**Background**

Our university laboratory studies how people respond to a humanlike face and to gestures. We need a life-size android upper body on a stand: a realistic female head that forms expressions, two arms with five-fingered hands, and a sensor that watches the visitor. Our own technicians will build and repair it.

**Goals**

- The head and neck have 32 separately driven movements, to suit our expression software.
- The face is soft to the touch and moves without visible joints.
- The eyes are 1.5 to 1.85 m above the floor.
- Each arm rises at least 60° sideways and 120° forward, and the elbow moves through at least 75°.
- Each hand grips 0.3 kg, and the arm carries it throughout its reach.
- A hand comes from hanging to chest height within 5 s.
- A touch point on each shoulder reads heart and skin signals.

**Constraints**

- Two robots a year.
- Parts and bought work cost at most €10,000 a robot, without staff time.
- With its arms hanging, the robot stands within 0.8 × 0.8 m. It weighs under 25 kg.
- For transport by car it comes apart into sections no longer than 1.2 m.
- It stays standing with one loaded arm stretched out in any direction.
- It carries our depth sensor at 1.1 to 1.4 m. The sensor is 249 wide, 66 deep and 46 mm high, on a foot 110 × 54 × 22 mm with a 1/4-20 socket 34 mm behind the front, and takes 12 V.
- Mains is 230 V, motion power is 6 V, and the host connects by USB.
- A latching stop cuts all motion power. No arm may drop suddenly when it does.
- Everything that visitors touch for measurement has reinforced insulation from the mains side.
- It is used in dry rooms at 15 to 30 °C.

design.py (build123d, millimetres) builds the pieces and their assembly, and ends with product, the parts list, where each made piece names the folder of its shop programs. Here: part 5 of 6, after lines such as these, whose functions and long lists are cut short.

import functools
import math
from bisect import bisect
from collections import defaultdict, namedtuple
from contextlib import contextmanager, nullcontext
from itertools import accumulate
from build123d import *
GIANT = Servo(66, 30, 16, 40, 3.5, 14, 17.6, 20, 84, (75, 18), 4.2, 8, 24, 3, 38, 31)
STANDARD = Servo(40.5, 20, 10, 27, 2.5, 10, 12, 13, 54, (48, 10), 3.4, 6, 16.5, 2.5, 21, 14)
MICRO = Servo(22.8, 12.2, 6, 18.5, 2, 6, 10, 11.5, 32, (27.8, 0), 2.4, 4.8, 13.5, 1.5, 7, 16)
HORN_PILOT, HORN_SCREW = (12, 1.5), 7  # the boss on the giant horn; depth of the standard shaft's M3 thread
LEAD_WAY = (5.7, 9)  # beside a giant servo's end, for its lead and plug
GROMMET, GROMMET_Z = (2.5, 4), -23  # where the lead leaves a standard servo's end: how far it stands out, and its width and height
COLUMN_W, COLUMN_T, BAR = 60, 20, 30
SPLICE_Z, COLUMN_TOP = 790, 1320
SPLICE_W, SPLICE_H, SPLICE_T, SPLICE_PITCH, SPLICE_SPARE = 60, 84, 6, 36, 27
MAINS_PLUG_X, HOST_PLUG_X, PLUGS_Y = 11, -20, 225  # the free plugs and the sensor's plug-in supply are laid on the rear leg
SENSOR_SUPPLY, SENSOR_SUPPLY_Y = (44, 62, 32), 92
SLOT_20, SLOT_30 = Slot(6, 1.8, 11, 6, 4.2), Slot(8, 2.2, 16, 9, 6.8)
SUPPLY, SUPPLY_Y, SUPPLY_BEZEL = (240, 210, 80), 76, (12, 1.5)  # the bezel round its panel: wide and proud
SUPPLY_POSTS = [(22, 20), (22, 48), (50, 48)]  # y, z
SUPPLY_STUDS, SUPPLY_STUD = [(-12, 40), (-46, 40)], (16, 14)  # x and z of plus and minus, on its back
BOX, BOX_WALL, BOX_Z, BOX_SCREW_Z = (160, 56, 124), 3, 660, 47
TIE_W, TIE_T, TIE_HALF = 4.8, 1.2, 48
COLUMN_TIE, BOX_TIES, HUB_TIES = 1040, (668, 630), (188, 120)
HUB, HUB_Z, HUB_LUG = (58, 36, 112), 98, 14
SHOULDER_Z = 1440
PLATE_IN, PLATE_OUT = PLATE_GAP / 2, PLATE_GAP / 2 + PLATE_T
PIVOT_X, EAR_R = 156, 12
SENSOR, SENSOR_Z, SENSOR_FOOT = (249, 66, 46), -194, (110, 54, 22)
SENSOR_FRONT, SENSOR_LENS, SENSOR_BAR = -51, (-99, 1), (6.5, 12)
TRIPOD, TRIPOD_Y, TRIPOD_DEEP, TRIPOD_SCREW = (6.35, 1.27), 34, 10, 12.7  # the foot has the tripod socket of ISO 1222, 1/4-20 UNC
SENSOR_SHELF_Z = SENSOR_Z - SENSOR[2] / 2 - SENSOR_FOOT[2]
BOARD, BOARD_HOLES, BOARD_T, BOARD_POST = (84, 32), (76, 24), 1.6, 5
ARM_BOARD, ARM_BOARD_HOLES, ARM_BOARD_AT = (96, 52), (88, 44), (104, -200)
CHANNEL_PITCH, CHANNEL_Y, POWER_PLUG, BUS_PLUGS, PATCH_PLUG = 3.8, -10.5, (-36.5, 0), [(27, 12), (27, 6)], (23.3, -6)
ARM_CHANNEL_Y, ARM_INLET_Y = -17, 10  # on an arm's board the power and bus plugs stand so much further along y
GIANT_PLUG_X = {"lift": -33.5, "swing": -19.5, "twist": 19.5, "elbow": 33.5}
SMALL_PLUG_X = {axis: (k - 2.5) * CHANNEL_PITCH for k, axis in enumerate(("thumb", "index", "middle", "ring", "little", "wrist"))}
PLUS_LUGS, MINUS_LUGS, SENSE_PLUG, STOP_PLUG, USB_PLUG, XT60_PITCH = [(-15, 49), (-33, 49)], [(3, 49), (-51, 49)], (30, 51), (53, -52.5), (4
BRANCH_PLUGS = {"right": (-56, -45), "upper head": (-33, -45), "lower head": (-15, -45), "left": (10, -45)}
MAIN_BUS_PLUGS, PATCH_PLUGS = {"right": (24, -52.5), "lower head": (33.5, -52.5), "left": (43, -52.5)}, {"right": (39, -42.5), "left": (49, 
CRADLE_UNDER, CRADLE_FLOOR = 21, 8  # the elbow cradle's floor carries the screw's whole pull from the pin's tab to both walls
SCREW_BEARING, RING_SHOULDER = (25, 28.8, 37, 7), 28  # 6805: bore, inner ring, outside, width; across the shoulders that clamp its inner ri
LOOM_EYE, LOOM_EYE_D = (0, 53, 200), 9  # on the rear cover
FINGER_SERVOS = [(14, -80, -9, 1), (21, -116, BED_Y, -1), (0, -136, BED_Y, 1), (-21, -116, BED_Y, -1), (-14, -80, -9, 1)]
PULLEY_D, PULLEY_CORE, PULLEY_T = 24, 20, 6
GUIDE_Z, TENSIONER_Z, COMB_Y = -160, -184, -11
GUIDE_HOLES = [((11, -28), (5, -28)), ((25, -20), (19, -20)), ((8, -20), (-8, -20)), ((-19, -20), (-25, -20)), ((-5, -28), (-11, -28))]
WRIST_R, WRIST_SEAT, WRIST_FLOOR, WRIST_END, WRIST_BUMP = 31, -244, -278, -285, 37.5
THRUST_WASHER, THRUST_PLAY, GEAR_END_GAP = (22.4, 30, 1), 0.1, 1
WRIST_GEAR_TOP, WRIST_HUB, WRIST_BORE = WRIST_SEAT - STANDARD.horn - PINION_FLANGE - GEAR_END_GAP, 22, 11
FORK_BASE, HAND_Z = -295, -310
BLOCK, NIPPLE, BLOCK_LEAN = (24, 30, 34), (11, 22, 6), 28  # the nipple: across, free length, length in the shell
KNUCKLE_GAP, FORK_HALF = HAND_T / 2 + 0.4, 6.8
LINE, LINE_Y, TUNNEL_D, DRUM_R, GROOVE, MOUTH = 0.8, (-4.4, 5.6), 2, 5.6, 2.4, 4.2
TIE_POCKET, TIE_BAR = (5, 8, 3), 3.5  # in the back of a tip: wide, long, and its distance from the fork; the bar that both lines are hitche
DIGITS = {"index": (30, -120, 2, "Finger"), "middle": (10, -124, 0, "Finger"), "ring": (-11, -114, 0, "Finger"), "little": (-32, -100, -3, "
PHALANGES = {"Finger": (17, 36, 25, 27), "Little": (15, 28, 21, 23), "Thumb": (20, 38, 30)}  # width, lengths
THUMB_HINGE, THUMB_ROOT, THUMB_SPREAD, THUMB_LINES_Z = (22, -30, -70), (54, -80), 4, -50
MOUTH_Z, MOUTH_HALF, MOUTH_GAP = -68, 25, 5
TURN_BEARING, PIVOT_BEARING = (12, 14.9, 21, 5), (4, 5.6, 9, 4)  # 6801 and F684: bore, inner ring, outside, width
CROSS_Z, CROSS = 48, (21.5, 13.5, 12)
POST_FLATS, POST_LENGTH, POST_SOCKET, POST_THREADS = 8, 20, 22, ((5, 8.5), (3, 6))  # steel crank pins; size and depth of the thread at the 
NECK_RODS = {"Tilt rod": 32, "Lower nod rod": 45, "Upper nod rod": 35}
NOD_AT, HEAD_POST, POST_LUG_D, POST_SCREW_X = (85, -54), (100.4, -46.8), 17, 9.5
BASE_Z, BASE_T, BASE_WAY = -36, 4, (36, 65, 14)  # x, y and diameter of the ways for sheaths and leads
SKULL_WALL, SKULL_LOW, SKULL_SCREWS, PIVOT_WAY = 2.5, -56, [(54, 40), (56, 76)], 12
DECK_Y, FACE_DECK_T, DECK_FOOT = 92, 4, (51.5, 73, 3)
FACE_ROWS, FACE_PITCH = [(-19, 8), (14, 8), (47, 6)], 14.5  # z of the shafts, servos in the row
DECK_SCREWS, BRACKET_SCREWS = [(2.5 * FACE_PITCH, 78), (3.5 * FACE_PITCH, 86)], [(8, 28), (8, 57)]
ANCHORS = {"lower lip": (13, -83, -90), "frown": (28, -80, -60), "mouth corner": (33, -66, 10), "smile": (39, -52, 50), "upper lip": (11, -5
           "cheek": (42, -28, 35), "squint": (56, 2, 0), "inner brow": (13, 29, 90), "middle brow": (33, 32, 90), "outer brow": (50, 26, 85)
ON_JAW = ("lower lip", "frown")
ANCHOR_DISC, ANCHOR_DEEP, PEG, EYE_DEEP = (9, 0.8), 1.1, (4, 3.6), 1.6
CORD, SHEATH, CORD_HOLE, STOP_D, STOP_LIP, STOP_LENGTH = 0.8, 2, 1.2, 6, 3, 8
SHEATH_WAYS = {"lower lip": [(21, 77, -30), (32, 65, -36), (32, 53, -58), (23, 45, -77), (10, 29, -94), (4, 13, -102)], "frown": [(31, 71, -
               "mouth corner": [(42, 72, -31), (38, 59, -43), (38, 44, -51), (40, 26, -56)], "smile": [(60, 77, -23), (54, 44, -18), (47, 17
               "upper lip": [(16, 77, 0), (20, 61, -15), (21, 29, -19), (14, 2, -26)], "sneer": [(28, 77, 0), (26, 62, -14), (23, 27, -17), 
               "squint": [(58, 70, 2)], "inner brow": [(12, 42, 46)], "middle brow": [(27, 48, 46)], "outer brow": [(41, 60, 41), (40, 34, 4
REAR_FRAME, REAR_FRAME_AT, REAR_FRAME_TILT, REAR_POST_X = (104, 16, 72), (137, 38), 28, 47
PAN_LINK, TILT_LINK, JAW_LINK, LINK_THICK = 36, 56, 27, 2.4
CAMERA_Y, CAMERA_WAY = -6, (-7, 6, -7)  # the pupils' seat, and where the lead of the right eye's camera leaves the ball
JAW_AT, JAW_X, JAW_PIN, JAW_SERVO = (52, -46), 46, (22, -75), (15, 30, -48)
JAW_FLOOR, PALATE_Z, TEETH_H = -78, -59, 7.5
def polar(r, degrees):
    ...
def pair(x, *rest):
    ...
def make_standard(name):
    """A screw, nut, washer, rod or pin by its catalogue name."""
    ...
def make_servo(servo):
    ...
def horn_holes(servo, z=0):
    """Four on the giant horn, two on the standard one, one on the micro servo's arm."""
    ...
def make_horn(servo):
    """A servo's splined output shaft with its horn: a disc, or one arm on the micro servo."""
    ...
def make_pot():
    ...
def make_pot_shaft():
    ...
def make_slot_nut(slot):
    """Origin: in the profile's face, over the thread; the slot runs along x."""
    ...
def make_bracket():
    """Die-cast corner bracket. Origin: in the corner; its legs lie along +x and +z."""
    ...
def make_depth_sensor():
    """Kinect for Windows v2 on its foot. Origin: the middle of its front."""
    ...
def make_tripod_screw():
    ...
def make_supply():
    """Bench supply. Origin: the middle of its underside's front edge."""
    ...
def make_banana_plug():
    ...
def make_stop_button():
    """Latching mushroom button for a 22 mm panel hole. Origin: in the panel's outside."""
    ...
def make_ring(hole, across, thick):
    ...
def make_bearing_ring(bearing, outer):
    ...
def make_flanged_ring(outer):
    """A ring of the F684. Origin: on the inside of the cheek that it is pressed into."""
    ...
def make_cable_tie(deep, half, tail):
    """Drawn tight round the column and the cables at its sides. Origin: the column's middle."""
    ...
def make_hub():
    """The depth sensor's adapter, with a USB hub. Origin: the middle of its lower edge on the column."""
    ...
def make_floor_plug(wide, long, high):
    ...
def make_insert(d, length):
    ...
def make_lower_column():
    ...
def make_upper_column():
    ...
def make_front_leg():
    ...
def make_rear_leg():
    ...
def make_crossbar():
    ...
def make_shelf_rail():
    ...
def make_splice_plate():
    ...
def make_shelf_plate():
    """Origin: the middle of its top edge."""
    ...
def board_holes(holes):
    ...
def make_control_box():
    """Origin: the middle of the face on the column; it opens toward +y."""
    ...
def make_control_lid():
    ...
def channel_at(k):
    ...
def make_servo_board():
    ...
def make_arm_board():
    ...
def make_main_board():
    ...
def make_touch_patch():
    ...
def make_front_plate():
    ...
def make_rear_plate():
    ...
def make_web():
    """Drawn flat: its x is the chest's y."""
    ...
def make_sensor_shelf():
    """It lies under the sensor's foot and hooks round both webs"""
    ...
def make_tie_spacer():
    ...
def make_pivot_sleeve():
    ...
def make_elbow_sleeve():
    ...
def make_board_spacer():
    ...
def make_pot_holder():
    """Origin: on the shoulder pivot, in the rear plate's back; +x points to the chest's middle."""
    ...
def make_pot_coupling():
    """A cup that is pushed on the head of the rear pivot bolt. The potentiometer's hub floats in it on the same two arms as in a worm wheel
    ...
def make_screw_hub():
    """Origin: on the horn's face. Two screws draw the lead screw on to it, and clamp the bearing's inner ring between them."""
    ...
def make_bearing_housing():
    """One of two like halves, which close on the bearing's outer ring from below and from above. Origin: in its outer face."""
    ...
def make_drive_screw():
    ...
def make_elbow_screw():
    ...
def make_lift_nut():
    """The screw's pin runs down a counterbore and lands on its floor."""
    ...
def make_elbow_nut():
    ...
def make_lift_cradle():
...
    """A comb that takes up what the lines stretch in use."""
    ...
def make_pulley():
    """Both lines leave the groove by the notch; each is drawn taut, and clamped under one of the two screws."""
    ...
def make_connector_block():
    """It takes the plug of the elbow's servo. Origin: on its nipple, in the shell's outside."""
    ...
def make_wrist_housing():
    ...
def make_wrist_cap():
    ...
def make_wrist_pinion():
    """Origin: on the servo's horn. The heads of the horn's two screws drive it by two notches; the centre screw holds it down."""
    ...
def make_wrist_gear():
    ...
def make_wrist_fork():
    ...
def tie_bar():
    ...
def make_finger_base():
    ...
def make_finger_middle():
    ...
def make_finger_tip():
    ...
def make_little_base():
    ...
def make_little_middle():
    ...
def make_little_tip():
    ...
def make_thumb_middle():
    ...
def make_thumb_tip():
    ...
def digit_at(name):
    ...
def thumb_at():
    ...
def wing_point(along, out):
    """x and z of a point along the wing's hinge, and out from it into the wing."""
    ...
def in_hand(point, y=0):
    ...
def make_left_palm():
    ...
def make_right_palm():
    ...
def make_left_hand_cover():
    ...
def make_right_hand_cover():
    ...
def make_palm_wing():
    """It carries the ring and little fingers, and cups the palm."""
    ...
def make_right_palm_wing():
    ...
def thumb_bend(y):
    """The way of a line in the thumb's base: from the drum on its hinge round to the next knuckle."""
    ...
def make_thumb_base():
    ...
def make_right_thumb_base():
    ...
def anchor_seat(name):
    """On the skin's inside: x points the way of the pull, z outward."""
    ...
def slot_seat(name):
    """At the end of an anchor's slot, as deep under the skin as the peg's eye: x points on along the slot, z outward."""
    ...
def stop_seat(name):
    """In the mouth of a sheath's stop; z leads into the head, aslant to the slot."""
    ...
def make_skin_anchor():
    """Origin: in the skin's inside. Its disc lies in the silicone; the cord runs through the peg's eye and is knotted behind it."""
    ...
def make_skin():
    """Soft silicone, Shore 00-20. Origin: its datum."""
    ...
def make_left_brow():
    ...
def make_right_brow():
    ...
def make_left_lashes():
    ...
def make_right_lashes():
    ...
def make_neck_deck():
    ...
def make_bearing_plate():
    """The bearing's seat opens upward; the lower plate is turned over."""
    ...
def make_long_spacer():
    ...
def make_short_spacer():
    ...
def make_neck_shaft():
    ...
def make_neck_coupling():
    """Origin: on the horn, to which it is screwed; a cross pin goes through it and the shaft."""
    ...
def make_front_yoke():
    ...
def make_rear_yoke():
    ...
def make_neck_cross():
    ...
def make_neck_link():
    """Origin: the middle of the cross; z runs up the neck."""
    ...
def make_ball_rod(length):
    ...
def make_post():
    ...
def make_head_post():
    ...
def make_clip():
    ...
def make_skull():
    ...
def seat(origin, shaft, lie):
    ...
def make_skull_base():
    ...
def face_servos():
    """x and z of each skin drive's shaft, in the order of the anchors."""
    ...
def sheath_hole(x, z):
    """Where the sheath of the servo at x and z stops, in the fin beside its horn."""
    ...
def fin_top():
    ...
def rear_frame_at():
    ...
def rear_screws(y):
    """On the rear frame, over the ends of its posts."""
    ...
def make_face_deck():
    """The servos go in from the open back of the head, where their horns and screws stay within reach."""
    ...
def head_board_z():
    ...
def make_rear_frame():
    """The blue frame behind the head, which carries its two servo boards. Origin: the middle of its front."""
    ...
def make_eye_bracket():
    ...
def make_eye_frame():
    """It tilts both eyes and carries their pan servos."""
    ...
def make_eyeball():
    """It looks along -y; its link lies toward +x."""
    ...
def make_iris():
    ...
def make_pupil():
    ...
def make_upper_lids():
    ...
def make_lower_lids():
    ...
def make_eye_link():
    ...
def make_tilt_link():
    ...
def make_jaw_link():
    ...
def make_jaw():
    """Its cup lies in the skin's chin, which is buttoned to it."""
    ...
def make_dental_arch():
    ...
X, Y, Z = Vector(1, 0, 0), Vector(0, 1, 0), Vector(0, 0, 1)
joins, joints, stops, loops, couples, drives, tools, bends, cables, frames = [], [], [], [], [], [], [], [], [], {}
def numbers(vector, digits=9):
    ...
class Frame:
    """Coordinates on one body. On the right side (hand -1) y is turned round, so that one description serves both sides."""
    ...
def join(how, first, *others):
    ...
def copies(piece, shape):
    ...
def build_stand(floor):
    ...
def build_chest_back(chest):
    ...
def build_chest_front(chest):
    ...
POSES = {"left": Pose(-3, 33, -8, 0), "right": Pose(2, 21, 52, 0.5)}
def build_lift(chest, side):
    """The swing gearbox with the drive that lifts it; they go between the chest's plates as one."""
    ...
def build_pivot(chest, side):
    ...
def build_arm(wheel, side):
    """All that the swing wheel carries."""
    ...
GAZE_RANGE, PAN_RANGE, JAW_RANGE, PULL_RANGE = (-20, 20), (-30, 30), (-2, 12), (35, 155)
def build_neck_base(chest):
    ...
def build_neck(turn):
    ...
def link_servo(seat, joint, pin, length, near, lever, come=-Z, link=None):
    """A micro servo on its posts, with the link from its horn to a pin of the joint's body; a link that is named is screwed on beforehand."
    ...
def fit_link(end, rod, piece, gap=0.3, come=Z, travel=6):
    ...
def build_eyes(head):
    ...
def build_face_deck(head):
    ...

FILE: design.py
def build_head(head):
    under = BASE_Z - BASE_T
    base = head.put("Skull base")
    for way, in pair(1):
        join("press", base, head.frame((way * CROSS[0], *NOD_AT), X * way).put("Insert M4", 8))
    head.frame((POST_SOCKET - CROSS[0], *HEAD_POST), -X).put("Head post", POST_SOCKET + 2)
    head.screws("Button screw M5x16", [(POST_SCREW_X, *HEAD_POST)], X, 30)
    join("glue", base, head.frame((0, 0, PALATE_Z - TEETH_H)).put("Dental arch", 10, -Z))
    with head.group("eyes", Z, 20):
        build_eyes(head)
    head.screws("Countersunk screw 3x10", [at for x, y in BRACKET_SCREWS for at in pair(x, y, under)], -Z)
    jaw = head.frame((0, *JAW_AT)).hinge("jaw", X, JAW_RANGE).frame((0, -JAW_AT[0], -JAW_AT[1])).named("jaw")
    pin = jaw.frame((-1.5, *JAW_PIN), X)
    ends = link_servo(head.moved(seat(JAW_SERVO, (-1, 0, 0), (0, 1, 0))), jaw, pin, JAW_LINK, -X, JAW_AT[0] - JAW_PIN[0], Y)
    fit_link(*ends, "Jaw link")
    with head.group("jaw", -Z, 35):
        join("glue", jaw.put("Jaw"), jaw.frame((0, 0, JAW_FLOOR)).put("Dental arch", 10))
    for way, in pair(1):
        join("glue", base, head.frame((way * (JAW_X - 4), *JAW_AT), X * way).put("Pin 3x10", 12))
    pin.screws("Tapping screw 2.2x6.5", [(0, 0, LINK_THICK + 0.5)])
    skull = head.put("Skull", 130, -Y)
    head.screws("Tapping screw 2.9x9.5", [at for x, y in SKULL_SCREWS for at in pair(x, y, under)], -Z)
    with head.group("face deck", Y, 40):
        build_face_deck(head)
    head.screws("Tapping screw 2.9x9.5", [at for x, y in DECK_SCREWS for at in pair(x, y, under)], -Z)
    rear = head.moved(rear_frame_at()).named("rear frame")
    rear.put("Rear frame", 10, Y)
    rear.screws("Tapping screw 2.9x9.5", rear_screws(3), Y, 20)
    for name, z in zip(("upper", "lower"), head_board_z()):
        board = rear.frame((0, 3 + BOARD_POST, z), Y, X * math.copysign(1, z)).named(f"{name} head board").named(f"{name} head inlet")
        board.put("Servo board", 15)
        board.screws("Tapping screw 2.9x6.5", [(x, y, BOARD_T) for x, y in board_holes(BOARD_HOLES)])
    return skull


# ---- Cables and cords

WIRE, LEAD, CORE, POWER, FEED, SIGNAL, MAINS = 0.9, 1.3, 1.6, 4, 6, 3, 5  # thickness; servo leads are flat, with 0.5 mm2 in the arms; branches have 4 mm2 and feeds 10
JACKET, RED_CORE, GREY_CORE, BROWN_CORE, YELLOW_CORE = (f"{colour} rubber" for colour in ("black", "#c8180e", "#8a8078", "#4a2a14", "#d8b020"))
DYNEEMA, PTFE = "#e8e0c8 braided cord", "#f4f4f0 PTFE sheath"
ELBOW_LEAD_WAYS = {"left": [(4, -47, -32), (36, -40, -42), (52, -8, -26), (48, 22, -28)], "right": [(4, -46, -28), (34, -39, -38), (50, -18, -20), (56, 4, -22)]}
NIPPLE_WAYS = {"left": [(24, 28, -104), (-5, 20, -87), (-21, 24, -67)], "right": [(38, 11, -104), (10, 17, -97), (-3, 20, -87), (-21, 25, -67)]}
LOOM_WAYS = {"left": [(146, 40, -408), (123, 52, -374), (135, 62, -325), (162, 76, -267), (184, 80, -200)], "right": [(178, 46, -396), (158, 58, -353), (154, 70, -296), (180, 78, -210)]}
FINGER_LEAD_WAYS = [[(14, 23, -92), (10, 25, -74), (-19, 26, -62)], [(13, 27, -91), (-12, 23, -72)], [(0, 31, -148), (-1, 33, -128), (-13, 27, -94)], [(-23, 26, -89), (-26, 23, -71)],
                    [(-14, 23, -92), (-15, 25, -72), (-25, 27, -63)]]


def via(frame, *points):
    frame = frames[frame] if isinstance(frame, str) else frame
    return [(frame.body, frame.point(p)) for p in points]


def headings(way):
    """At each station, the tangent of the circle through it and its neighbours."""
    spans = [(b - a) / (b - a).length ** 2 for (_, a), (_, b) in zip(way, way[1:])]
    return [(before + after).normalized() for before, after in zip(spans[:1] + spans, spans + spans[-1:])]


def cable(d, finish, *parts):
    way = [station for part in parts for station in part]
    cables.append({"d": d, "finish": finish, "through": [[body, numbers(p, 2), numbers(heading, 4)] for (body, p), heading in zip(way, headings(way))]})


def bundle(d, way, members):
    """Cables side by side along one way; each member is its finish, its stations before the way and those after it."""
    ring = min(len(members), 6)
    for k, (finish, before, after) in enumerate(members):
        (u, v), across, beside = polar(0.53 * d / math.sin(math.pi / ring) * (k < ring), 360 * k / ring), X + Y, []
        for (body, p), heading in zip(way, headings(way)):
            across = (across - heading * across.dot(heading)).normalized()
            beside.append((body, p + across * u + heading.cross(across) * v))
        cable(d, finish, before, beside, after)


def pot_wires(*parts):
    """The three wires from a joint's potentiometer to its servo's amplifier."""
    bundle(WIRE, [station for part in parts for station in part], [(finish, [], []) for finish in (YELLOW_CORE, RED_CORE, JACKET)])


def plug(board, at, rise=20):
    """The last stretch, down into a plug on a board."""
    return via(board, (*at, BOARD_T + rise), (*at, BOARD_T + 6))


def from_box(at, side=0):
    """Up from a plug on the main board, and out through the top of the box."""
    (x, y), top = at, -BOX[2] / 2
    return via("main board", (x, y, BOARD_T + 6), (x, y - 1, 19), (x + side, top + 5, 37), (x + side, top - 6, 37))


def power_pair(name, way):
    (x, y), poles = BRANCH_PLUGS[name], ((RED_CORE, XT60_PITCH / 2), (JACKET, -XT60_PITCH / 2))
    bundle(POWER, way, [(finish, from_box((x + pole, y)), plug(f"{name} inlet", (POWER_PLUG[0], POWER_PLUG[1] + pole), 24)) for finish, pole in poles])


def lay_tendons(side):
    forearm, hand, wing, thumb = (frames[f"{side} {name}"] for name in ("elbow", "hand", "wing", "thumb"))
    for k, (digit, (x, z, seat_y, _), holes) in enumerate(zip(("thumb", *DIGITS), FINGER_SERVOS, GUIDE_HOLES)):
        groove, lane = seat_y - STANDARD.horn - PULLEY_T / 2, 2 * (2 - k)
        lengths = PHALANGES["Thumb" if digit == "thumb" else DIGITS[digit][3]][1:]
        for line, (way, (hole_x, hole_y), y) in enumerate(zip((1, -1), holes, (LINE_Y[0], DRUM_R + LINE / 2))):
            low, comb, rim = -3.8 * way, tensioner_x(k, line), x + way * (PULLEY_CORE + LINE + 0.2) / 2
            start = [(f"{side} {digit} pulley", forearm.point((rim, groove, z)))]
            arm = via(forearm, (rim, groove, z - 8), (hole_x, hole_y, GUIDE_Z + 5), (hole_x, hole_y, GUIDE_Z - 3), (comb, COMB_Y, TENSIONER_Z + 4), (comb, COMB_Y, TENSIONER_Z - 4),
                      (0.42 * comb, -15, WRIST_SEAT + 10), (0.42 * comb, -14.5, WRIST_SEAT - 9), (0.25 * comb, -6, WRIST_GEAR_TOP + 4))
            wrist = via(hand, (0.6 * lane, 0.5 * low, WRIST_GEAR_TOP - HAND_Z - 5), (0.7 * lane, 0.7 * low, 18), (lane, low, 2), (lane, low, -22))
            if digit == "thumb":
                palm = via(hand, (4.5, y, THUMB_LINES_Z + 5), (8.5, y, THUMB_LINES_Z), (THUMB_HINGE[0] - KNUCKLE_GAP, y, THUMB_LINES_Z))
                palm += via(thumb, *[(THUMB_HINGE[0], y, THUMB_LINES_Z)] * line, *(thumb_bend(y) @ (n / 4) for n in range(5)))
                root = thumb.moved(thumb_at())
            elif digit in ("ring", "little"):
                root = wing.moved(digit_at(digit))
                palm = via(hand, in_hand(wing_point(25 - lane / 2, -15), low)) + via(wing, in_hand(wing_point(26, -2), low), in_hand(wing_point(26 + 3 * (digit == "ring"), 6), low)) + via(root, (0, 0.9 * y, 16.5), (0, y, 12))
            else:
                root = hand.moved(digit_at(digit))
                palm = via(hand, (4 + lane, low, -72), (9 + lane, y, -85)) + via(root, (0, y, 21), (0, y, 14))
            for n, length in enumerate(lengths, 1):
                link = frames[f"{side} {digit} {n}"]
                palm += via(root, (0, y, MOUTH + 3), (0, y, MOUTH), *[(0, y, 0)] * line) + via(link, *[(0, y, -1)] * line, (0, y, -KNUCKLE_GAP), (0, y, -KNUCKLE_GAP - TIE_POCKET[2]))
                root = link.frame((0, 0, -length))
            bar_y, bar_z = tie_bar()
            cable(LINE, DYNEEMA, start, arm, wrist, palm, via(link, (0, bar_y - way * TIE_BAR / 2, bar_z - 1)))


def arm_channel(half, side, axis):
    return plug(f"{side} board", (half.hand * (GIANT_PLUG_X | SMALL_PLUG_X)[axis], ARM_CHANNEL_Y), 22)


def from_grommet(name, out=4.5, down=4):
    """Out of a standard servo's end, and round toward its bottom."""
    x = -STANDARD.nose - GROMMET[0]
    return via(f"{name} servo", (x, 0, GROMMET_Z), (x - out, 0, GROMMET_Z - down))


def elbow_lead(side, y):
    """From the end of the elbow's servo down the way in its cradle."""
    return via(f"{side} elbow servo", *((-GIANT.nose - LEAD_WAY[0] / 2, y, -GIANT.below + up) for up in (10, -CRADLE_FLOOR)))

def lay_loop(half, side):
    """The leads of the elbow's, the fingers' and the wrist's servos: round the elbow to the eye on the upper arm, then in a hanging loop, long enough for all three shoulder axes, to the board."""
    forearm, block_at, arm, channel = frames[f"{side} elbow"], frames[f"{side} block"], frames[f"{side} upper arm"], lambda axis: arm_channel(half, side, axis)
    out, top = NIPPLE[1] + BLOCK[0] / 2, 0.75 * BLOCK[2]
    cable(MAINS, JACKET, elbow_lead(side, -1.7), via(forearm, *ELBOW_LEAD_WAYS[side]), via(block_at, (out, 0, top + 8), (out, 0, top)))
    x, y, z = LOOM_EYE
    loom = (via(forearm, (-46, 58, -62)) + via(half, *LOOM_WAYS[side]) + via(arm, (x - 16, y + 8, z - 22), (x, y, z - 1), (x, y, z + 8), (x - 4, y + 14, z + 22))
            + via(half, (222, 90, -124), (190, 112, -150), (158, 122, -210), (138, 122, -268), (104, 120, -288), (80, 118, -258), (100, 116, -212)))
    hole = lambda k: via(forearm, *((-26 + polar(2.6, 51 * k)[0], y, -60 + polar(2.6, 51 * k)[1]) for y in (30, 38)))
    members = [(JACKET, via(block_at, (-NIPPLE[2], 0, 0)) + via(forearm, *NIPPLE_WAYS[side]) + hole(6), channel("elbow"))]
    for k, digit in enumerate(("thumb", *DIGITS)):
        members.append((JACKET, from_grommet(f"{side} {digit}") + via(forearm, *FINGER_LEAD_WAYS[k]) + hole(k), channel(digit)))
    hood = from_grommet(f"{side} wrist", 2.6, 2.5) + via(f"{side} wrist servo", *((x - STANDARD.nose, 0, -STANDARD.below - 1.2) for x in (-2.5, 4)))
    members.append((JACKET, hood + via(forearm, (-14, 7, -211), (-10, 14, -200), (-8, 26, -168), (-7, 32, -140), (-12, 32, -98)) + hole(5), channel("wrist")))
    bundle(CORE, loom, members)


def lay_arm(half, side):
    channel = lambda axis: arm_channel(half, side, axis)
    leaves = lambda name, y=0, z=-34: via(f"{side} {name} servo", (-GIANT.nose, y, z), (-GIANT.nose - 7, y, z))
    loop = lambda y: via(half, (76, y - 21, -151), (66, y - 12, -161), (70, y, -177), (92, y, -205), (80, y, -235), (54, y, -215), (y + 26, 22, -155), (y + 33, 26, -132), (y + 35, 40, -130), (y + 35, 54, -130))
    cable(CORE, JACKET, leaves("lift", 3), loop(27), via(half, (68, 72, -150)), channel("lift"))
    pot_wires(leaves("lift", -3), loop(22), via(half, (90, 66, -85), (124, 78, -12), (146, 80, 0), (PIVOT_X, 72, 0), (PIVOT_X, PLATE_OUT + 22, 0)))
    for name, floor in (("swing", [(0, -10, -7), (0, -28, -3), (0, -40, -2), (0, -54, -3)]), ("twist", [(2, -10, -14), (4, -22, -17), (4, -42, -17)])):
        pot_wires(via(f"{side} {name} case", (0, 0, 0), (0, -2, -4), *floor, (-15, -88, -3), (-52, -98, -1), (-64, -98, 8)), leaves(name, 4)[::-1])
    cable(CORE, JACKET, leaves("swing", -4), via(half, (158, 104, -150), (154, 112, -228), (126, 112, -252), (102, 102, -210)), channel("swing"))
    cable(CORE, JACKET, leaves("twist", -4), via(f"{side} twist servo", (-22, -10, -52)), via(half, (180, 132, -170), (150, 134, -270), (112, 130, -258), (114, 106, -196)), channel("twist"))
    pot_wires(via(f"{side} elbow pot", (0, 0, 0), (0, -2, -5)), via(f"{side} upper arm", (-42, -22, 18)), via(f"{side} elbow servo", (-14, 26, -57), (-19, 8, -55)), elbow_lead(side, 2.9)[::-1])
    lay_tendons(side)


def lane(x, y):
    """Up the column's side, under the ties."""
    return via("floor", *((x, y, z) for z in (SPLICE_Z - 10, SPLICE_Z + 12, COLUMN_TIE - 15, COLUMN_TIE + 10)))


def lay_supply():
    """Mains, the feeds and sense leads from the supply to the main board, and the two wires of each of the stop button's contacts."""
    floor, back = frames["floor"], SUPPLY[1] + SUPPLY_STUD[1]
    from_below = lambda x, y: via("main board", (x, BOX[2] / 2 + 6, BOARD_T + 6), (x, y + 6, BOARD_T + 6), (x, y, BOARD_T + 6))
    for finish, (stud, z), lugs, high in zip((RED_CORE, JACKET), SUPPLY_STUDS, (PLUS_LUGS, MINUS_LUGS), (0, 9)):
        for (x, y), (at,) in zip(lugs, pair(FEED / 2 + 0.2)):
            cable(FEED, finish, via("supply", *((stud + at, back + out, z + up) for out, up in ((0, 0), (9, 0), (38, 30), (6, 62 + high)))), via(floor, (x, 160, 482 + high), (x, 80, 508)), from_below(x, y))
    for k, finish in enumerate((RED_CORE, JACKET)):
        (y, z), x = SUPPLY_POSTS[k], SENSE_PLUG[0] + 1 - 2 * k
        cable(CORE, finish, via("supply", (-SUPPLY[0] / 2 - 36, y, z), (-SUPPLY[0] / 2 - 52, y, z)),
              via(floor, (-188, 88, 425 + 22 * k), (-150, 68, 464 + 4 * k), (-85, 56, 474 + 2 * k), (-10, 46, 484 + 2 * k), (x, 54, 550)), via("main board", (x, BOX[2] / 2 + 6, 12), (x, SENSE_PLUG[1] + 7, 15)), plug("main board", (x, SENSE_PLUG[1]), 11))
    for k, finish in enumerate((RED_CORE, JACKET) * 2):
        cable(CORE, finish, via("stop button", (*polar(11, -40 - 18 * k), -26), (*polar(17, -50 - 10 * k), -26)), plug("main board", (STOP_PLUG[0] + 3 - 2 * k, STOP_PLUG[1]), 13))
    cable(MAINS + 1, JACKET, via("supply", (60, SUPPLY[1], 40), (60, SUPPLY[1] + 25, 44)), via(floor, (70, 305, 480), (40, 200, 520), (60, 120, 585), (132, 110, 580), (163, 92, 548), (134, 74, 497), (70, 66, 484), (40, 100, 520),
          (85, 112, 572), (142, 102, 556), (135, 90, 510), (150, 120, 440), (120, 135, 300), (128, 135, 170), (70, 150, 60), (MAINS_PLUG_X, PLUGS_Y - 30, COLUMN_T + 12), (MAINS_PLUG_X, PLUGS_Y, COLUMN_T + 12)))
    cable(MAINS, "#e8dcc4 rubber", from_below(*USB_PLUG)[::-1], via(floor, (76, 56, 562), (116, 52, 548), (120, 48, 495), (90, 48, 458), (50, 48, 430), (48, 52, 392), (72, 52, 372), (76, 60, 300)),
          via("hub", (14, 18, HUB[2] + 24), (14, 18, HUB[2])))


def lay_column():
    """All that runs up from the control box, and the hub's cables."""
    floor, chest, hub = frames["floor"], frames["chest"], frames["hub"]
    power_pair("left", via(floor, (34, 58, 755)) + lane(35, 24)[:2] + via(floor, (62, 40, 868), (90, 42, 895), (76, 48, 960), (68, 52, 1040), (76, 56, 1083), (98, 64, 1136), (82, 92, 1200)))
    power_pair("right", via(floor, (-46, 56, 755)) + lane(-35, 24)[:2] + via(floor, (-54, 25, 840), (-50, 26, 890), (-38, 26, 979)) + lane(-35, 24)[2:] + via(floor, (-52, 52, 1104), (-112, 80, 1170), (-134, 94, 1212)))
    for name, way in (("lower head", 1), ("upper head", -1)):
        power_pair(name, via(floor, (way * 32, 66, 752)) + lane(way * 42, 24) + via(floor, (way * 34, 56, 1140)) + nape(way * 14) + via("rear frame", (way * 28, 36, -56), (way * 34, 54, -way * 14 - 20)))
    ends = {"right": lane(-33, 32) + via(floor, (-60, 70, 1130), (27 - ARM_BOARD_AT[0], 88, 1205)), "left": lane(37, 32) + via(floor, (60, 70, 1130), (27 + ARM_BOARD_AT[0], 88, 1205)),
            "lower head": lane(33, 32) + via(floor, (28, 62, 1120)) + nape(0) + via("rear frame", (-8, 36, -55), (-24, 44, -30))}
    over = lambda name, z: via(floor, *[(4, 76, z), (-32, 52, z + 10)] * (name == "right"))
    for name, at in MAIN_BUS_PLUGS.items():
        cable(SIGNAL, JACKET, from_box(at), over(name, 748), ends[name], plug(f"{name} inlet", BUS_PLUGS[0]))
    cable(2, JACKET, plug("lower head board", BUS_PLUGS[1])[::-1], via("rear frame", (0, 42, 0)), plug("upper head board", BUS_PLUGS[0]))
    shoulders = {"left": via("left cap", (245, 60, -30), (296, 85, -72), (309, 90, -112), (295, 100, -155)) + via(chest, (236, 140, -215), (170, 150, -300), (110, 110, -330), (60, 60, -350)),
                 "right": via("right cap", (190, 48, 4)) + via(chest, (-178, 84, -2), (-176, 126, -60), (-192, 80, -231), (-200, 70, -275), (-176, 65, -326), (-109, 55, -351))}
    for side, way in (("left", 1), ("right", -1)):
        cable(SIGNAL, GREY_CORE, from_box(PATCH_PLUGS[side]), over(side, 756), lane(way * 41, 32), shoulders[side][::-1], via(f"{side} patch", (PATCH_PLUG[0] + 10, way * PATCH_PLUG[1], 6), (PATCH_PLUG[0] + 3, way * PATCH_PLUG[1], 4)))
    cable(MAINS, JACKET, via(chest, (46, SENSOR_FRONT + SENSOR[1], SENSOR_Z), (46, PLATE_OUT + 6, SENSOR_Z), (48, 66, -225), (52, 62, -320)),
          via(floor, (57, 44, 941), (95, 42, 828), (125, 50, 721), (155, 60, 607), (146, 62, 467), (113, 62, 367), (91, 65, 292), (80, 70, 198), (100, 46, 119), (129, -10, 51), (194, -50, 17), (236, -20, 57),
              (213, 20, 70), (161, 5, 56), (122, 6, 44), (100, 50, 70), (70, 66, 140)), via(hub, (HUB[0] / 2 + 14, 22, 60), (HUB[0] / 2, 22, 62)))
    cable(4, JACKET, via(hub, (-14, 18, HUB[2]), (-24, 16, HUB[2] + 22)), via(floor, (-96, 20, 246), (-135, 0, 161), (-126, -15, 66), (-75, -20, 49), (-56, 10, 102), (-70, 50, 150), (-117, 50, 190), (-122, 50, 118),
          (-80, 90, 36), (-45, 150, 28), (HOST_PLUG_X, PLUGS_Y - 25, COLUMN_T + 6), (HOST_PLUG_X, PLUGS_Y, COLUMN_T + 6)))
    top = COLUMN_T + SENSOR_SUPPLY[2]
    cable(4, JACKET, via(floor, (0, SENSOR_SUPPLY_Y + 15, top), (0, SENSOR_SUPPLY_Y + 14, top + 45)), via(hub, (0, HUB[1] + 12, 34), (0, HUB[1], 36)))
    eye = via("right eyeball", (0, CAMERA_Y, 0), (-2.7, -2, -2.7), CAMERA_WAY) + via("gaze", (-21, 14, 18), (-21, 24, 40)) + via("head", (-24, 56, 40), (-33, 64, -8), (-34, 64, -29), (-35, 68, -43), (-45, 82, -50))
    cable(LEAD, JACKET, eye, via("head", (-50, 112, -54), (-24, 146, -68)), nape(-6)[-3::-1], via(floor, (-30, 62, 1120)), lane(-45, 32)[::-1], via(floor, (-56, 26, 700), (-62, 24, 560), (-68, 28, 400), (-70, 40, 325), (-30, 58, 268)),
          via(hub, (0, 18, HUB[2] + 20), (0, 18, HUB[2])))


def nape(x):
    """Up the back of chest and neck, with a loop for the neck's four axes."""
    return via("chest", (x, 72, -200), (x, 62, -60), (x, 62, 20)) + via("neck link", (x, 50, 40)) + via("head", (x, 150, -75), (1.5 * x, 165, -30))


def lay_cords(way):
    """One side's cords: from the horn through a PTFE sheath, which is stopped at both ends, and along the slot to the anchor."""
    head, side = frames["head"], "left" if way > 0 else "right"
    on = lambda body, *points: [(frames[body].body, head.point((way * x, y, z))) for x, y, z in points]
    for name, at in zip(ANCHORS, face_servos()[::2]):
        (x, z), stop, body = sheath_hole(*at), stop_seat(name).from_local_coords, "jaw" if name in ON_JAW else "head"
        between = [on(body if point[2] < MOUTH_Z else "head", point)[0] for point in SHEATH_WAYS[name]]
        sheath = on("head", (x, fin_top() - STOP_LIP, z), (x, DECK_Y + 2, z), (x, DECK_Y - 2, z)) + between + on(body, *(stop((0, 0, s)) for s in (STOP_LENGTH + 1, STOP_LENGTH - 1, STOP_LIP)))
        cable(SHEATH, PTFE, sheath)
        cable(CORD, DYNEEMA, via(f"{side} {name}", (MICRO.horn_pcd / 2, 0, MICRO.horn + CORD / 2)), on("head", (x, fin_top() + 1, z + 1.6), (x, fin_top() - 0.8, z)), sheath,
              on(body, stop((0, 0, 0.6)), slot_seat(name).from_local_coords((-2.5, 0)), anchor_seat(name).from_local_coords((PEG[0] / 2, 0, -EYE_DEEP))))


def lay_head():
    head, rear, link = frames["head"], frames["rear frame"], frames["neck link"]
    leaves = lambda name: via(f"{name} servo", (0, 0, -MICRO.below), (0, 0, -MICRO.below - 5))
    under = lambda x: via(head, (x, 100, -48), (x, 128, -36))
    through_base = lambda x, y: via(head, (x, y, -29), (x, y, -41), (x, y + 12, -49))
    up_neck = lambda x: via(link, (x, 26, 95)) + via(head, (x, 122, -66), (x, 138, -36))
    upper, lower = [], []
    for (x, z), name in zip(face_servos(), (f"{side} {name}" for name in ANCHORS for side in ("left", "right"))):
        gap, up = -math.copysign(FACE_PITCH / 2, x), 12 if x == FACE_PITCH / 2 else 14.5  # each lead turns back through the gap beside its case
        lead = via(f"{name} servo", (up - 9, 0, -MICRO.below), (up - 8, gap / 12, -22), (up - 4, 0.55 * gap, -24), (up, gap, -18), (up, gap, -10), (up, gap, 4), (up, gap, 11))
        (upper if z > 0 else lower).append(lead + via(head, *[(0.9 * (x + gap), 118, z + 22)] * (z < 30)))
    for side, way in (("left", 1), ("right", -1)):
        upper.append(leaves(f"{side} eye") + via(head, (way * 20, 50, 58), (way * 12, 70, 77), (way * 10, 96, 79)))
    lower += [leaves("gaze") + via(head, (40, 61, -10)) + through_base(35, 63) + under(33), leaves("jaw") + via(head, (39.5, 42, -48), (39, 62, -48)) + under(42),
              leaves("upper lids") + via(head, (48, 52, -23)) + through_base(38, 66) + under(36), leaves("lower lids") + via(head, (-51, 52, -23)) + through_base(-37, 65) + under(-49),
              from_grommet("upper nod") + via(link, (8, 4, 115), (9, 18, 106)) + up_neck(9)[1:], from_grommet("lower nod") + via(link, (-8, 4, 29), (-9, 20, 48)) + up_neck(-9),
              from_grommet("neck tilt", down=1) + via("neck turn", (-30, 8, 26), (-29, 11, 39), (-30, 26, 56)) + via(link, (-14, 34, 40)) + up_neck(-4),
              from_grommet("neck turn") + via("chest", (-20, 0, -114), (-36, 0, -122), (-48, 4, -112), (-50, 24, -60), (-30, 30, 30))
              + via(link, (-4, 38, 40)) + up_neck(4)]
    for way, board, leads in ((1, "upper head board", upper), (-1, "lower head board", lower)):
        for k, lead in enumerate(sorted(leads, key=lambda stations: way * head.local(stations[-1][1]).X)):
            x, edge = way * channel_at(k)[0], way * REAR_FRAME[2] / 2
            cable(LEAD, BROWN_CORE, lead, via(rear, (x, -6, edge - way * 3), (x, 3, edge + way * 5), (x, 20, edge + way * 5), (x, 31, edge - way * 3)), plug(board, channel_at(k), 16))
    for way, in pair(1):
        lay_cords(way)


def build_robot():
    floor = Frame("stand", Location()).named("floor")
    chest = floor.frame((0, 0, SHOULDER_Z)).named("chest")
    sides = {"left": chest, "right": Frame(chest.body, chest.at * Rot(0, 0, 180), -1)}
    build_stand(floor)
    build_chest_back(chest)
    with chest.group("neck base", -Y, 90):
        turn = build_neck_base(chest)
    wheels = {side: build_lift(half, side) for side, half in sides.items()}
    build_chest_front(chest)
    for side, half in sides.items():
        build_pivot(half, side)
        build_arm(wheels[side], side)
    build_neck(turn)
    for side, half in sides.items():
        lay_loop(half, side)
        lay_arm(half, side)
    lay_supply()
    lay_column()
    lay_head()


SURPRISE, SMILE = ({f"{side} {name}": 90 for side in POSES for name in names} for names in (("inner brow", "middle brow", "outer brow"), ("smile", "mouth corner", "cheek")))
REST = dict.fromkeys(("neck turn", "neck tilt", "upper nod", "lower nod", "left eye", "right eye", "gaze", "upper lids", "lower lids", "jaw", *SURPRISE, *SMILE,
                      *(f"{side} {axis}" for side in POSES for axis in ("lift", "swing", "twist", "elbow", "wrist", "thumb", *(f"{digit} 1" for digit in DIGITS)))), 0)
GRIP = {f"{side} {digit} 1": angle for side in POSES for digit, angle in (("index", 35), ("middle", 65), ("ring", 70), ("little", 70))} | {"left thumb": 20, "right thumb": 0}
MOVES = [(1.8, {"neck turn": 14, "upper nod": -4, "left eye": 12, "right eye": 12, "left swing": 38, "left lift": 40, "left twist": -30, "left elbow": 45, "left wrist": 70,
                "right swing": 35, "right elbow": 45, **SURPRISE}),
         (1.1, {"left twist": -8, "neck tilt": 6, "jaw": 8, "right twist": 22, "right wrist": -45, "right thumb": -25, "right lift": 20, **SMILE, **dict.fromkeys(SURPRISE, 0)}),
         (1.3, {"left twist": -35, "neck turn": -14, "left eye": -12, "right eye": -12, "gaze": 10, "jaw": 0, "upper lids": 25, "lower lids": 8, "lower nod": 3, **GRIP}),
         (1.8, REST)]
SHOW = []
for seconds, move in MOVES:
    SHOW.append({"move": (SHOW[-1]["move"] if SHOW else REST) | move, "seconds": seconds})


# ---- Materials and bought units

BLACK, CHARCOAL, WHITE, CREAM = "#101012 plastic", "#2a2526 plastic", "#f4f0e6 plastic", "#eadfb8 plastic"
RED, GREY, OLIVE, SKIN_TONE = "#d81e1e plastic", "#4a4848 plastic", "#33391f plastic", "#d8964e rubber"
POT = "rotary potentiometer 5 kOhm with 6 mm flatted shaft"
FLANGED_NAME = "flanged ball bearing F684ZZ, 4 x 9 x 4, with extended inner ring"
GIANT_NAME, STANDARD_NAME = "giant servo HS-805BB 6 V 2.4 Nm", "standard servo MG996R 6 V 1.1 Nm"
LIFT_NAME = "metal-geared giant servo PDI-HV2060MG 6 V 4.7 Nm"  # in the case of the HS-805BB
NECK_NAME, MICRO_NAME = "high-torque standard servo 6 V 2.5 Nm", "metal-geared micro servo 6 V 0.22 Nm"
CATALOGUE = {"Button screw": "ISO7380", "Cap screw": "ISO4762", "Pan screw": "ISO7045", "Tapping screw": "TAPPING", "Countersunk screw": "WOOD", "Hex bolt": "ISO4017", "Threaded rod": "ROD",
             "Nut": "ISO4032", "Lock nut": "ISO10511", "Dome nut": "DIN1587", "Washer": "ISO7089", "Pin": "ISO2338"}


def catalogue_name(piece):
    kind, size = piece.rsplit(" ", 1)
    return f"{CATALOGUE[kind]} {size}" if kind in CATALOGUE else None


def standards(piece):
    return copies(piece, make_standard(catalogue_name(piece)))


def made(folder, material, finish, threads=None):
    return {"folder": folder, "material": material, "finish": finish, **({"threads": threads} if threads else {})}


def unit(name, finish, material, grams, threads=None):
    return {"bought": name, "finish": finish, "material": material, "grams": grams, **({"threads": threads} if threads else {})}


CABLE_TIE = {**unit("cable tie 4.8 x 360", BLACK, "PA6", 2), "flexible": True}


def tapped(d, start, end, male=False):
    return [{"male": male, "d": d, "pitch": {2: 0.4, 3: 0.5, 4: 0.7, 5: 0.8, TRIPOD[0]: TRIPOD[1]}[d], "from": list(start), "to": list(end)}]


def horn_threads(size):
    holes = [t for x, y, z in horn_holes(size, size.horn) for t in tapped(2 if size is MICRO else 3, (x, y, z), (x, y, z - size.horn_t))]
    return holes + tapped(3, (0, 0, size.horn), (0, 0, size.horn - HORN_SCREW)) * (size is STANDARD)


if __name__ == "__main__":
    build_robot()
    assembly = Compound(children=[
        *copies("Lower column", make_lower_column()),  # Lower column
        *copies("Upper column", make_upper_column()),  # Upper column
        *copies("Front leg", make_front_leg()),  # Front leg
        *copies("Rear leg", make_rear_leg()),  # Rear leg
        *copies("Crossbar", make_crossbar()),  # Crossbar
        *copies("Shelf rail", make_shelf_rail()),  # Shelf rail
        *copies("Splice plate", make_splice_plate()),  # Splice plate
        *copies("Shelf plate", make_shelf_plate()),  # Shelf plate
        *copies("Corner bracket", make_bracket()),  # Corner bracket
        *copies("Slot nut 20", make_slot_nut(SLOT_20)),  # Slot nut 20
        *copies("Slot nut 30", make_slot_nut(SLOT_30)),  # Slot nut 30
        *copies("Bench supply", make_supply()),  # Bench supply
        *copies("Banana plug", make_banana_plug()),  # Banana plug
        *copies("Cable tie", make_cable_tie(COLUMN_T / 2, TIE_HALF, 88)),  # Cable tie
        *copies("Short cable tie", make_cable_tie(COLUMN_T / 2, TIE_HALF - 6, 20)),  # Short cable tie
        *copies("Splice cable tie", make_cable_tie(COLUMN_T / 2 + SPLICE_T, TIE_HALF, 78)),  # Splice cable tie
        *copies("Sensor adapter", make_hub()),  # Sensor adapter
        *copies("Mains plug", make_floor_plug(36, 45, 24)),  # Mains plug
        *copies("Sensor supply", make_floor_plug(*SENSOR_SUPPLY)),  # Sensor supply
        *copies("USB plug", make_floor_plug(16, 36, 12)),  # USB plug
        *copies("Connector block", make_connector_block()),  # Connector block
        *copies("Control box", make_control_box()),  # Control box
        *copies("Control lid", make_control_lid()),  # Control lid
        *copies("Main board", make_main_board()),  # Main board
        *copies("Servo board", make_servo_board()),  # Servo board
        *copies("Arm board", make_arm_board()),  # Arm board
        *copies("Touch patch", make_touch_patch()),  # Touch patch
        *copies("Stop button", make_stop_button()),  # Stop button
        *copies("Ring nut", make_ring(22, 29, 5)),  # Ring nut
        *copies("Front plate", make_front_plate()),  # Front plate
        *copies("Rear plate", make_rear_plate()),  # Rear plate
        *copies("Web", make_web()),  # Web
        *copies("Sensor shelf", make_sensor_shelf()),  # Sensor shelf
        *copies("Neck deck", make_neck_deck()),  # Neck deck
        *copies("Pivot sleeve", make_pivot_sleeve()),  # Pivot sleeve
        *copies("Elbow sleeve", make_elbow_sleeve()),  # Elbow sleeve
        *copies("Tie spacer", make_tie_spacer()),  # Tie spacer
        *copies("Long spacer", make_long_spacer()),  # Long spacer
        *copies("Short spacer", make_short_spacer()),  # Short spacer
        *copies("Board spacer", make_board_spacer()),  # Board spacer
        *copies("Depth sensor", make_depth_sensor()),  # Depth sensor
        *copies("Tripod screw", make_tripod_screw()),  # Tripod screw
        *copies("Pot holder", make_pot_holder()),  # Pot holder
        *copies("Pot coupling", make_pot_coupling()),  # Pot coupling
        *copies("Potentiometer", make_pot()),  # Potentiometer
        *copies("Potentiometer shaft", make_pot_shaft()),  # Potentiometer shaft
        *copies("Giant servo", make_servo(GIANT)),  # Giant servo
        *copies("Giant horn", make_horn(GIANT)),  # Giant horn
        *copies("Lift servo", make_servo(GIANT)),  # Lift servo
        *copies("Lift horn", make_horn(GIANT)),  # Lift horn
        *copies("Standard servo", make_servo(STANDARD)),  # Standard servo
        *copies("Standard horn", make_horn(STANDARD)),  # Standard horn
        *copies("Neck servo", make_servo(STANDARD)),  # Neck servo
        *copies("Neck horn", make_horn(STANDARD)),  # Neck horn
        *copies("Drive screw", make_drive_screw()),  # Drive screw
        *copies("Elbow screw", make_elbow_screw()),  # Elbow screw
        *copies("Screw hub", make_screw_hub()),  # Screw hub
        *copies("Bearing housing", make_bearing_housing()),  # Bearing housing
        *copies("Outer ring 6805", make_bearing_ring(SCREW_BEARING, True)),  # Outer ring 6805
        *copies("Inner ring 6805", make_bearing_ring(SCREW_BEARING, False)),  # Inner ring 6805
        *copies("Worm", make_worm()),  # Worm
        *copies("Lift nut", make_lift_nut()),  # Lift nut
        *copies("Elbow nut", make_elbow_nut()),  # Elbow nut
        *copies("Lift cradle", make_lift_cradle()),  # Lift cradle
        *copies("Elbow cradle", make_elbow_cradle()),  # Elbow cradle
        *copies("Shoulder link", make_shoulder_link()),  # Shoulder link
        *copies("Worm wheel", make_worm_wheel()),  # Worm wheel
        *copies("Left swing case", make_left_swing_case()),  # Left swing case
        *copies("Left twist case", make_left_twist_case()),  # Left twist case
        *copies("Right swing case", make_right_swing_case()),  # Right swing case
        *copies("Right twist case", make_right_twist_case()),  # Right twist case
        *copies("Left swing lid", make_left_swing_lid()),  # Left swing lid
        *copies("Right swing lid", make_right_swing_lid()),  # Right swing lid
        *copies("Swing flange", make_swing_flange()),  # Swing flange
        *copies("Twist flange", make_twist_flange()),  # Twist flange
        *copies("Left twist lid", make_left_twist_lid()),  # Left twist lid
        *copies("Right twist lid", make_right_twist_lid()),  # Right twist lid
        *copies("Shoulder plate", make_shoulder_plate()),  # Shoulder plate
        *copies("Shoulder strap", make_shoulder_strap()),  # Shoulder strap
        *copies("Arm side", make_arm_side()),  # Arm side
        *copies("Arm spacer", make_arm_spacer()),  # Arm spacer
        *copies("Pot gear", make_pot_gear()),  # Pot gear
        *copies("Front cover", make_front_cover()),  # Front cover
        *copies("Rear cover", make_rear_cover()),  # Rear cover
        *copies("Elbow fork", make_elbow_fork()),  # Elbow fork
        *copies("Forearm shell", make_forearm_shell()),  # Forearm shell
        *copies("Forearm cover", make_forearm_cover()),  # Forearm cover
        *copies("Right forearm cover", make_right_forearm_cover()),  # Right forearm cover
        *copies("Wrist housing", make_wrist_housing()),  # Wrist housing
        *copies("Wrist cap", make_wrist_cap()),  # Wrist cap
        *copies("Wrist fork", make_wrist_fork()),  # Wrist fork
        *copies("Servo bed", make_servo_bed()),  # Servo bed
        *copies("Tensioner", make_tensioner()),  # Tensioner
        *copies("Pulley", make_pulley()),  # Pulley
        *copies("Wrist pinion", make_wrist_pinion()),  # Wrist pinion

        *copies("Wrist gear", make_wrist_gear()),  # Wrist gear
        *copies("Thrust washer", make_ring(*THRUST_WASHER)),  # Thrust washer
        *copies("Left palm", make_left_palm()),  # Left palm
        *copies("Right palm", make_right_palm()),  # Right palm
        *copies("Left hand cover", make_left_hand_cover()),  # Left hand cover
        *copies("Right hand cover", make_right_hand_cover()),  # Right hand cover
        *copies("Palm wing", make_palm_wing()),  # Palm wing
        *copies("Thumb base", make_thumb_base()),  # Thumb base
        *copies("Right palm wing", make_right_palm_wing()),  # Right palm wing
        *copies("Right thumb base", make_right_thumb_base()),  # Right thumb base
        *copies("Thumb middle", make_thumb_middle()),  # Thumb middle
        *copies("Thumb tip", make_thumb_tip()),  # Thumb tip
        *copies("Finger base", make_finger_base()),  # Finger base
        *copies("Finger middle", make_finger_middle()),  # Finger middle
        *copies("Finger tip", make_finger_tip()),  # Finger tip
        *copies("Little base", make_little_base()),  # Little base
        *copies("Little middle", make_little_middle()),  # Little middle
        *copies("Little tip", make_little_tip()),  # Little tip
        *copies("Bearing plate", make_bearing_plate()),  # Bearing plate
        *copies("Neck shaft", make_neck_shaft()),  # Neck shaft
        *copies("Outer ring 6801", make_bearing_ring(TURN_BEARING, True)),  # Outer ring 6801
        *copies("Inner ring 6801", make_bearing_ring(TURN_BEARING, False)),  # Inner ring 6801
        *copies("Clip", make_clip()),  # Clip
        *copies("Neck coupling", make_neck_coupling()),  # Neck coupling
        *copies("Front yoke", make_front_yoke()),  # Front yoke
        *copies("Rear yoke", make_rear_yoke()),  # Rear yoke
        *copies("Neck cross", make_neck_cross()),  # Neck cross
        *copies("Neck link", make_neck_link()),  # Neck link
        *copies("Outer ring 684", make_flanged_ring(True)),  # Outer ring 684
        *copies("Inner ring 684", make_flanged_ring(False)),  # Inner ring 684
        *copies("Post", make_post()),  # Post
        *copies("Head post", make_head_post()),  # Head post
        *copies("Tilt rod", make_ball_rod(NECK_RODS["Tilt rod"])),  # Tilt rod
        *copies("Lower nod rod", make_ball_rod(NECK_RODS["Lower nod rod"])),  # Lower nod rod
        *copies("Upper nod rod", make_ball_rod(NECK_RODS["Upper nod rod"])),  # Upper nod rod
        *copies("Insert M4", make_insert(4, 6)),  # Insert M4
        *copies("Skull base", make_skull_base()),  # Skull base
        *copies("Skull", make_skull()),  # Skull
        *copies("Face deck", make_face_deck()),  # Face deck
        *copies("Rear frame", make_rear_frame()),  # Rear frame
        *copies("Micro servo", make_servo(MICRO)),  # Micro servo
        *copies("Micro horn", make_horn(MICRO)),  # Micro horn
        *copies("Eye bracket", make_eye_bracket()),  # Eye bracket
        *copies("Eye frame", make_eye_frame()),  # Eye frame
        *copies("Eyeball", make_eyeball()),  # Eyeball
        *copies("Iris", make_iris()),  # Iris
        *copies("Pupil", make_pupil()),  # Pupil
        *copies("Eye camera", make_pupil()),  # Eye camera
        *copies("Upper lids", make_upper_lids()),  # Upper lids
        *copies("Lower lids", make_lower_lids()),  # Lower lids
        *copies("Eye link", make_eye_link()),  # Eye link
        *copies("Tilt link", make_tilt_link()),  # Tilt link
        *copies("Jaw link", make_jaw_link()),  # Jaw link
        *copies("Jaw", make_jaw()),  # Jaw
        *copies("Dental arch", make_dental_arch()),  # Dental arch
        *copies("Skin", make_skin()),  # Skin
        *copies("Skin anchor", make_skin_anchor()),  # Skin anchor
        *copies("Left brow", make_left_brow()),  # Left brow
        *copies("Right brow", make_right_brow()),  # Right brow
        *copies("Left lashes", make_left_lashes()),  # Left lashes
        *copies("Right lashes", make_right_lashes()),  # Right lashes
        *standards("Button screw M5x10"),  # Button screw M5x10
        *standards("Button screw M5x12"),  # Button screw M5x12
        *standards("Button screw M5x16"),  # Button screw M5x16
        *standards("Button screw M5x8"),  # Button screw M5x8
        *standards("Cap screw M3x4"),  # Cap screw M3x4
        *standards("Cap screw M4x10"),  # Cap screw M4x10
        *standards("Cap screw M4x20"),  # Cap screw M4x20
        *standards("Cap screw M4x50"),  # Cap screw M4x50
        *standards("Cap screw M4x70"),  # Cap screw M4x70
        *standards("Cap screw M6x100"),  # Cap screw M6x100
        *standards("Countersunk screw 3x10"),  # Countersunk screw 3x10
        *standards("Countersunk screw 3x12"),  # Countersunk screw 3x12
        *standards("Countersunk screw 3x16"),  # Countersunk screw 3x16
        *standards("Countersunk screw 3x20"),  # Countersunk screw 3x20
        *standards("Countersunk screw 3x8"),  # Countersunk screw 3x8
        *standards("Dome nut M8"),  # Dome nut M8
        *standards("Hex bolt M8x20"),  # Hex bolt M8x20
        *standards("Hex bolt M8x25"),  # Hex bolt M8x25
        *standards("Lock nut M4"),  # Lock nut M4
        *standards("Lock nut M6"),  # Lock nut M6
        *standards("Lock nut M8"),  # Lock nut M8
        *standards("Nut M5"),  # Nut M5
        *standards("Nut M8"),  # Nut M8
        *standards("Pan screw M2x3"),  # Pan screw M2x3
        *standards("Pan screw M2x5"),  # Pan screw M2x5
        *standards("Pan screw M3x10"),  # Pan screw M3x10
        *standards("Pan screw M3x12"),  # Pan screw M3x12
        *standards("Pan screw M3x4"),  # Pan screw M3x4
        *standards("Pan screw M3x6"),  # Pan screw M3x6
        *standards("Pan screw M3x8"),  # Pan screw M3x8
        *standards("Pin 2x16"),  # Pin 2x16
        *standards("Pin 2x26"),  # Pin 2x26
        *standards("Pin 3x10"),  # Pin 3x10
        *standards("Pin 3x14"),  # Pin 3x14
        *standards("Pin 3x16"),  # Pin 3x16
        *standards("Pin 3x20"),  # Pin 3x20
        *standards("Pin 3x24"),  # Pin 3x24
        *standards("Pin 3x50"),  # Pin 3x50
        *standards("Pin 4x20"),  # Pin 4x20
        *standards("Pin 5x24"),  # Pin 5x24
        *standards("Tapping screw 2.2x6.5"),  # Tapping screw 2.2x6.5
        *standards("Tapping screw 2.9x13"),  # Tapping screw 2.9x13
        *standards("Tapping screw 2.9x16"),  # Tapping screw 2.9x16
        *standards("Tapping screw 2.9x6.5"),  # Tapping screw 2.9x6.5
        *standards("Tapping screw 2.9x9.5"),  # Tapping screw 2.9x9.5
        *standards("Tapping screw 3.5x13"),  # Tapping screw 3.5x13
        *standards("Tapping screw 3.5x16"),  # Tapping screw 3.5x16
        *standards("Tapping screw 3.5x22"),  # Tapping screw 3.5x22
        *standards("Tapping screw 3.5x25"),  # Tapping screw 3.5x25
        *standards("Threaded rod M5x14"),  # Threaded rod M5x14
        *standards("Threaded rod M6x110"),  # Threaded rod M6x110
        *standards("Threaded rod M8x35"),  # Threaded rod M8x35
        *standards("Washer M4"),  # Washer M4
        *standards("Washer M6"),  # Washer M6
        *standards("Washer M8"),  # Washer M8
    ])
    product = {
        "name": "FACE android with printed arms, on its stand",
        "yearly": 2,
        "pieces": {
            "Lower column": made("lower_column", "aluminium 6063-T6", "aluminium"),
            "Upper column": made("upper_column", "aluminium 6063-T6", "aluminium"),
            "Front leg": made("front_leg", "aluminium 6063-T6", "aluminium"),
            "Rear leg": made("rear_leg", "aluminium 6063-T6", "aluminium"),
            "Crossbar": made("crossbar", "aluminium 6063-T6", "aluminium"),
            "Shelf rail": made("shelf_rail", "aluminium 6063-T6", "aluminium"),
            "Splice plate": made("splice_plate", "aluminium 5052-H32", "aluminium"),
            "Shelf plate": made("shelf_plate", "aluminium 5052-H32", "aluminium"),
            "Corner bracket": unit("die-cast corner bracket 28 x 28 for slotted profile", "aluminium", "aluminium A380", 9),
            "Slot nut 20": unit("slot nut M5 for slot 6", "zinc steel", "mild steel S235", 2, tapped(5, (0, 0, -0.6), (0, 0, -5))),
            "Slot nut 30": unit("slot nut M5 for slot 8", "zinc steel", "mild steel S235", 3, tapped(5, (0, 0, -0.6), (0, 0, -5.4))),
            "Bench supply": unit("bench power supply 6 V 120 A, with output studs and remote sense sockets", "#e6e0d4 paint", "steel DC01", 3200),
            "Banana plug": unit("banana plug 4 mm", "#d8201c plastic", "PA6", 8),
            "Cable tie": CABLE_TIE,
            "Short cable tie": CABLE_TIE,
            "Splice cable tie": CABLE_TIE,
            "Sensor adapter": unit("sensor adapter with USB hub, for 12 V", "#241c28 plastic", "ABS", 220),
            "Mains plug": unit("mains plug 230 V 16 A", BLACK, "PVC", 35),
            "Sensor supply": unit("plug-in power supply 230 V to 12 V 2.7 A", BLACK, "ABS", 180),
            "USB plug": unit("USB plug for the host computer", BLACK, "PVC", 8),
            "Connector block": unit("angled connector housing with cable gland, 3 poles", BLACK, "PA6", 18),
            "Control box": made("control_box", "ABS", "#e2dad6 plastic"),
            "Control lid": made("control_lid", "ABS", "#e2dad6 plastic"),
            "Main board": made("main_board", "FR4", "green"),
            "Servo board": made("servo_board", "FR4", "green"),
            "Arm board": made("arm_board", "FR4", "green"),
            "Touch patch": made("touch_patch", "FR4", "#b07a2a plastic"),
            "Stop button": unit("emergency stop button 22 mm, latching, 2 NC 10 A", "#d8201c plastic", "PA6", 45, [{"male": True, "d": 22, "pitch": 1.5, "from": [0, 0, 0], "to": [0, 0, -12]}]),
            "Ring nut": unit("ring nut M22 x 1.5", BLACK, "PA6", 2, [{"male": False, "d": 22, "pitch": 1.5, "from": [0, 0, 0], "to": [0, 0, 5]}]),
            "Front plate": made("front_plate", "acetal (POM)", BLACK),
            "Rear plate": made("rear_plate", "acetal (POM)", BLACK),
            "Web": made("web", "acetal (POM)", BLACK),
            "Sensor shelf": made("sensor_shelf", "acetal (POM)", BLACK),
            "Neck deck": made("neck_deck", "acetal (POM)", BLACK),
            "Pivot sleeve": made("pivot_sleeve", "stainless steel 304", "steel"),
            "Elbow sleeve": made("elbow_sleeve", "stainless steel 304", "steel"),
            "Tie spacer": made("tie_spacer", "aluminium 6061-T6", "aluminium"),
            "Long spacer": made("long_spacer", "aluminium 6061-T6", "aluminium"),
            "Short spacer": made("short_spacer", "aluminium 6061-T6", "aluminium"),
            "Board spacer": unit("nylon spacer 3.2 x 6 x 5", WHITE, "PA6", 0.1),
            "Depth sensor": unit("Kinect v2 depth sensor 12 V 1.2 A", "#0c0c0e plastic", "ABS", 970,
                                 tapped(TRIPOD[0], (0, TRIPOD_Y, SENSOR_SHELF_Z - SENSOR_Z), (0, TRIPOD_Y, SENSOR_SHELF_Z - SENSOR_Z + TRIPOD_DEEP))),
            "Tripod screw": unit("button head screw 1/4-20 UNC x 1/2", "zinc steel", "bolt steel 23MnB4", 4, tapped(TRIPOD[0], (0, 0, 0), (0, 0, -TRIPOD_SCREW), True)),
            "Pot holder": made("pot_holder", "ABS", WHITE),
            "Pot coupling": made("pot_coupling", "ABS", WHITE),
            "Potentiometer": unit(POT, "#2a6b3c plastic", "PA6", 2),
            "Potentiometer shaft": unit(POT, "zinc steel", "zinc", 1),
            "Giant servo": unit(GIANT_NAME, BLACK, "PA6", 146),
            "Giant horn": unit(GIANT_NAME, WHITE, "PA6", 6, horn_threads(GIANT)),
            "Lift servo": unit(LIFT_NAME, BLACK, "PA6", 190),
            "Lift horn": unit(LIFT_NAME, "aluminium", "aluminium 6061-T6", 10, horn_threads(GIANT)),
            "Standard servo": unit(STANDARD_NAME, BLACK, "PA6", 52),
            "Standard horn": unit(STANDARD_NAME, "aluminium", "aluminium 6061-T6", 4, horn_threads(STANDARD)),
            "Neck servo": unit(NECK_NAME, BLACK, "PA6", 62),
            "Neck horn": unit(NECK_NAME, "aluminium", "aluminium 6061-T6", 4, horn_threads(STANDARD)),
            "Micro servo": unit(MICRO_NAME, BLACK, "PA6", 12.5),
            "Micro horn": unit(MICRO_NAME, WHITE, "PA6", 1, horn_threads(MICRO)),
            "Drive screw": made("drive_screw", "ABS", CREAM),
            "Elbow screw": made("elbow_screw", "ABS", CREAM),
            "Screw hub": made("screw_hub", "ABS", CREAM),
            "Bearing housing": made("bearing_housing", "ABS", WHITE),
            "Outer ring 6805": {"bought": "BEARING 6805"},
            "Inner ring 6805": {"bought": "BEARING 6805"},
            "Worm": made("worm", "PA12", CREAM),
            "Lift nut": made("lift_nut", "ABS", WHITE),
            "Elbow nut": made("elbow_nut", "ABS", WHITE),
            "Lift cradle": made("lift_cradle", "ABS", WHITE),
            "Elbow cradle": made("elbow_cradle", "ABS", WHITE),
            "Shoulder link": made("shoulder_link", "ABS", WHITE),
            "Worm wheel": made("worm_wheel", "ABS", WHITE),
            "Left swing case": made("left_swing_case", "ABS", RED),
            "Left twist case": made("left_twist_case", "ABS", RED),
            "Right swing case": made("right_swing_case", "ABS", GREY),
            "Right twist case": made("right_twist_case", "ABS", GREY),
            "Left swing lid": made("left_swing_lid", "ABS", OLIVE),
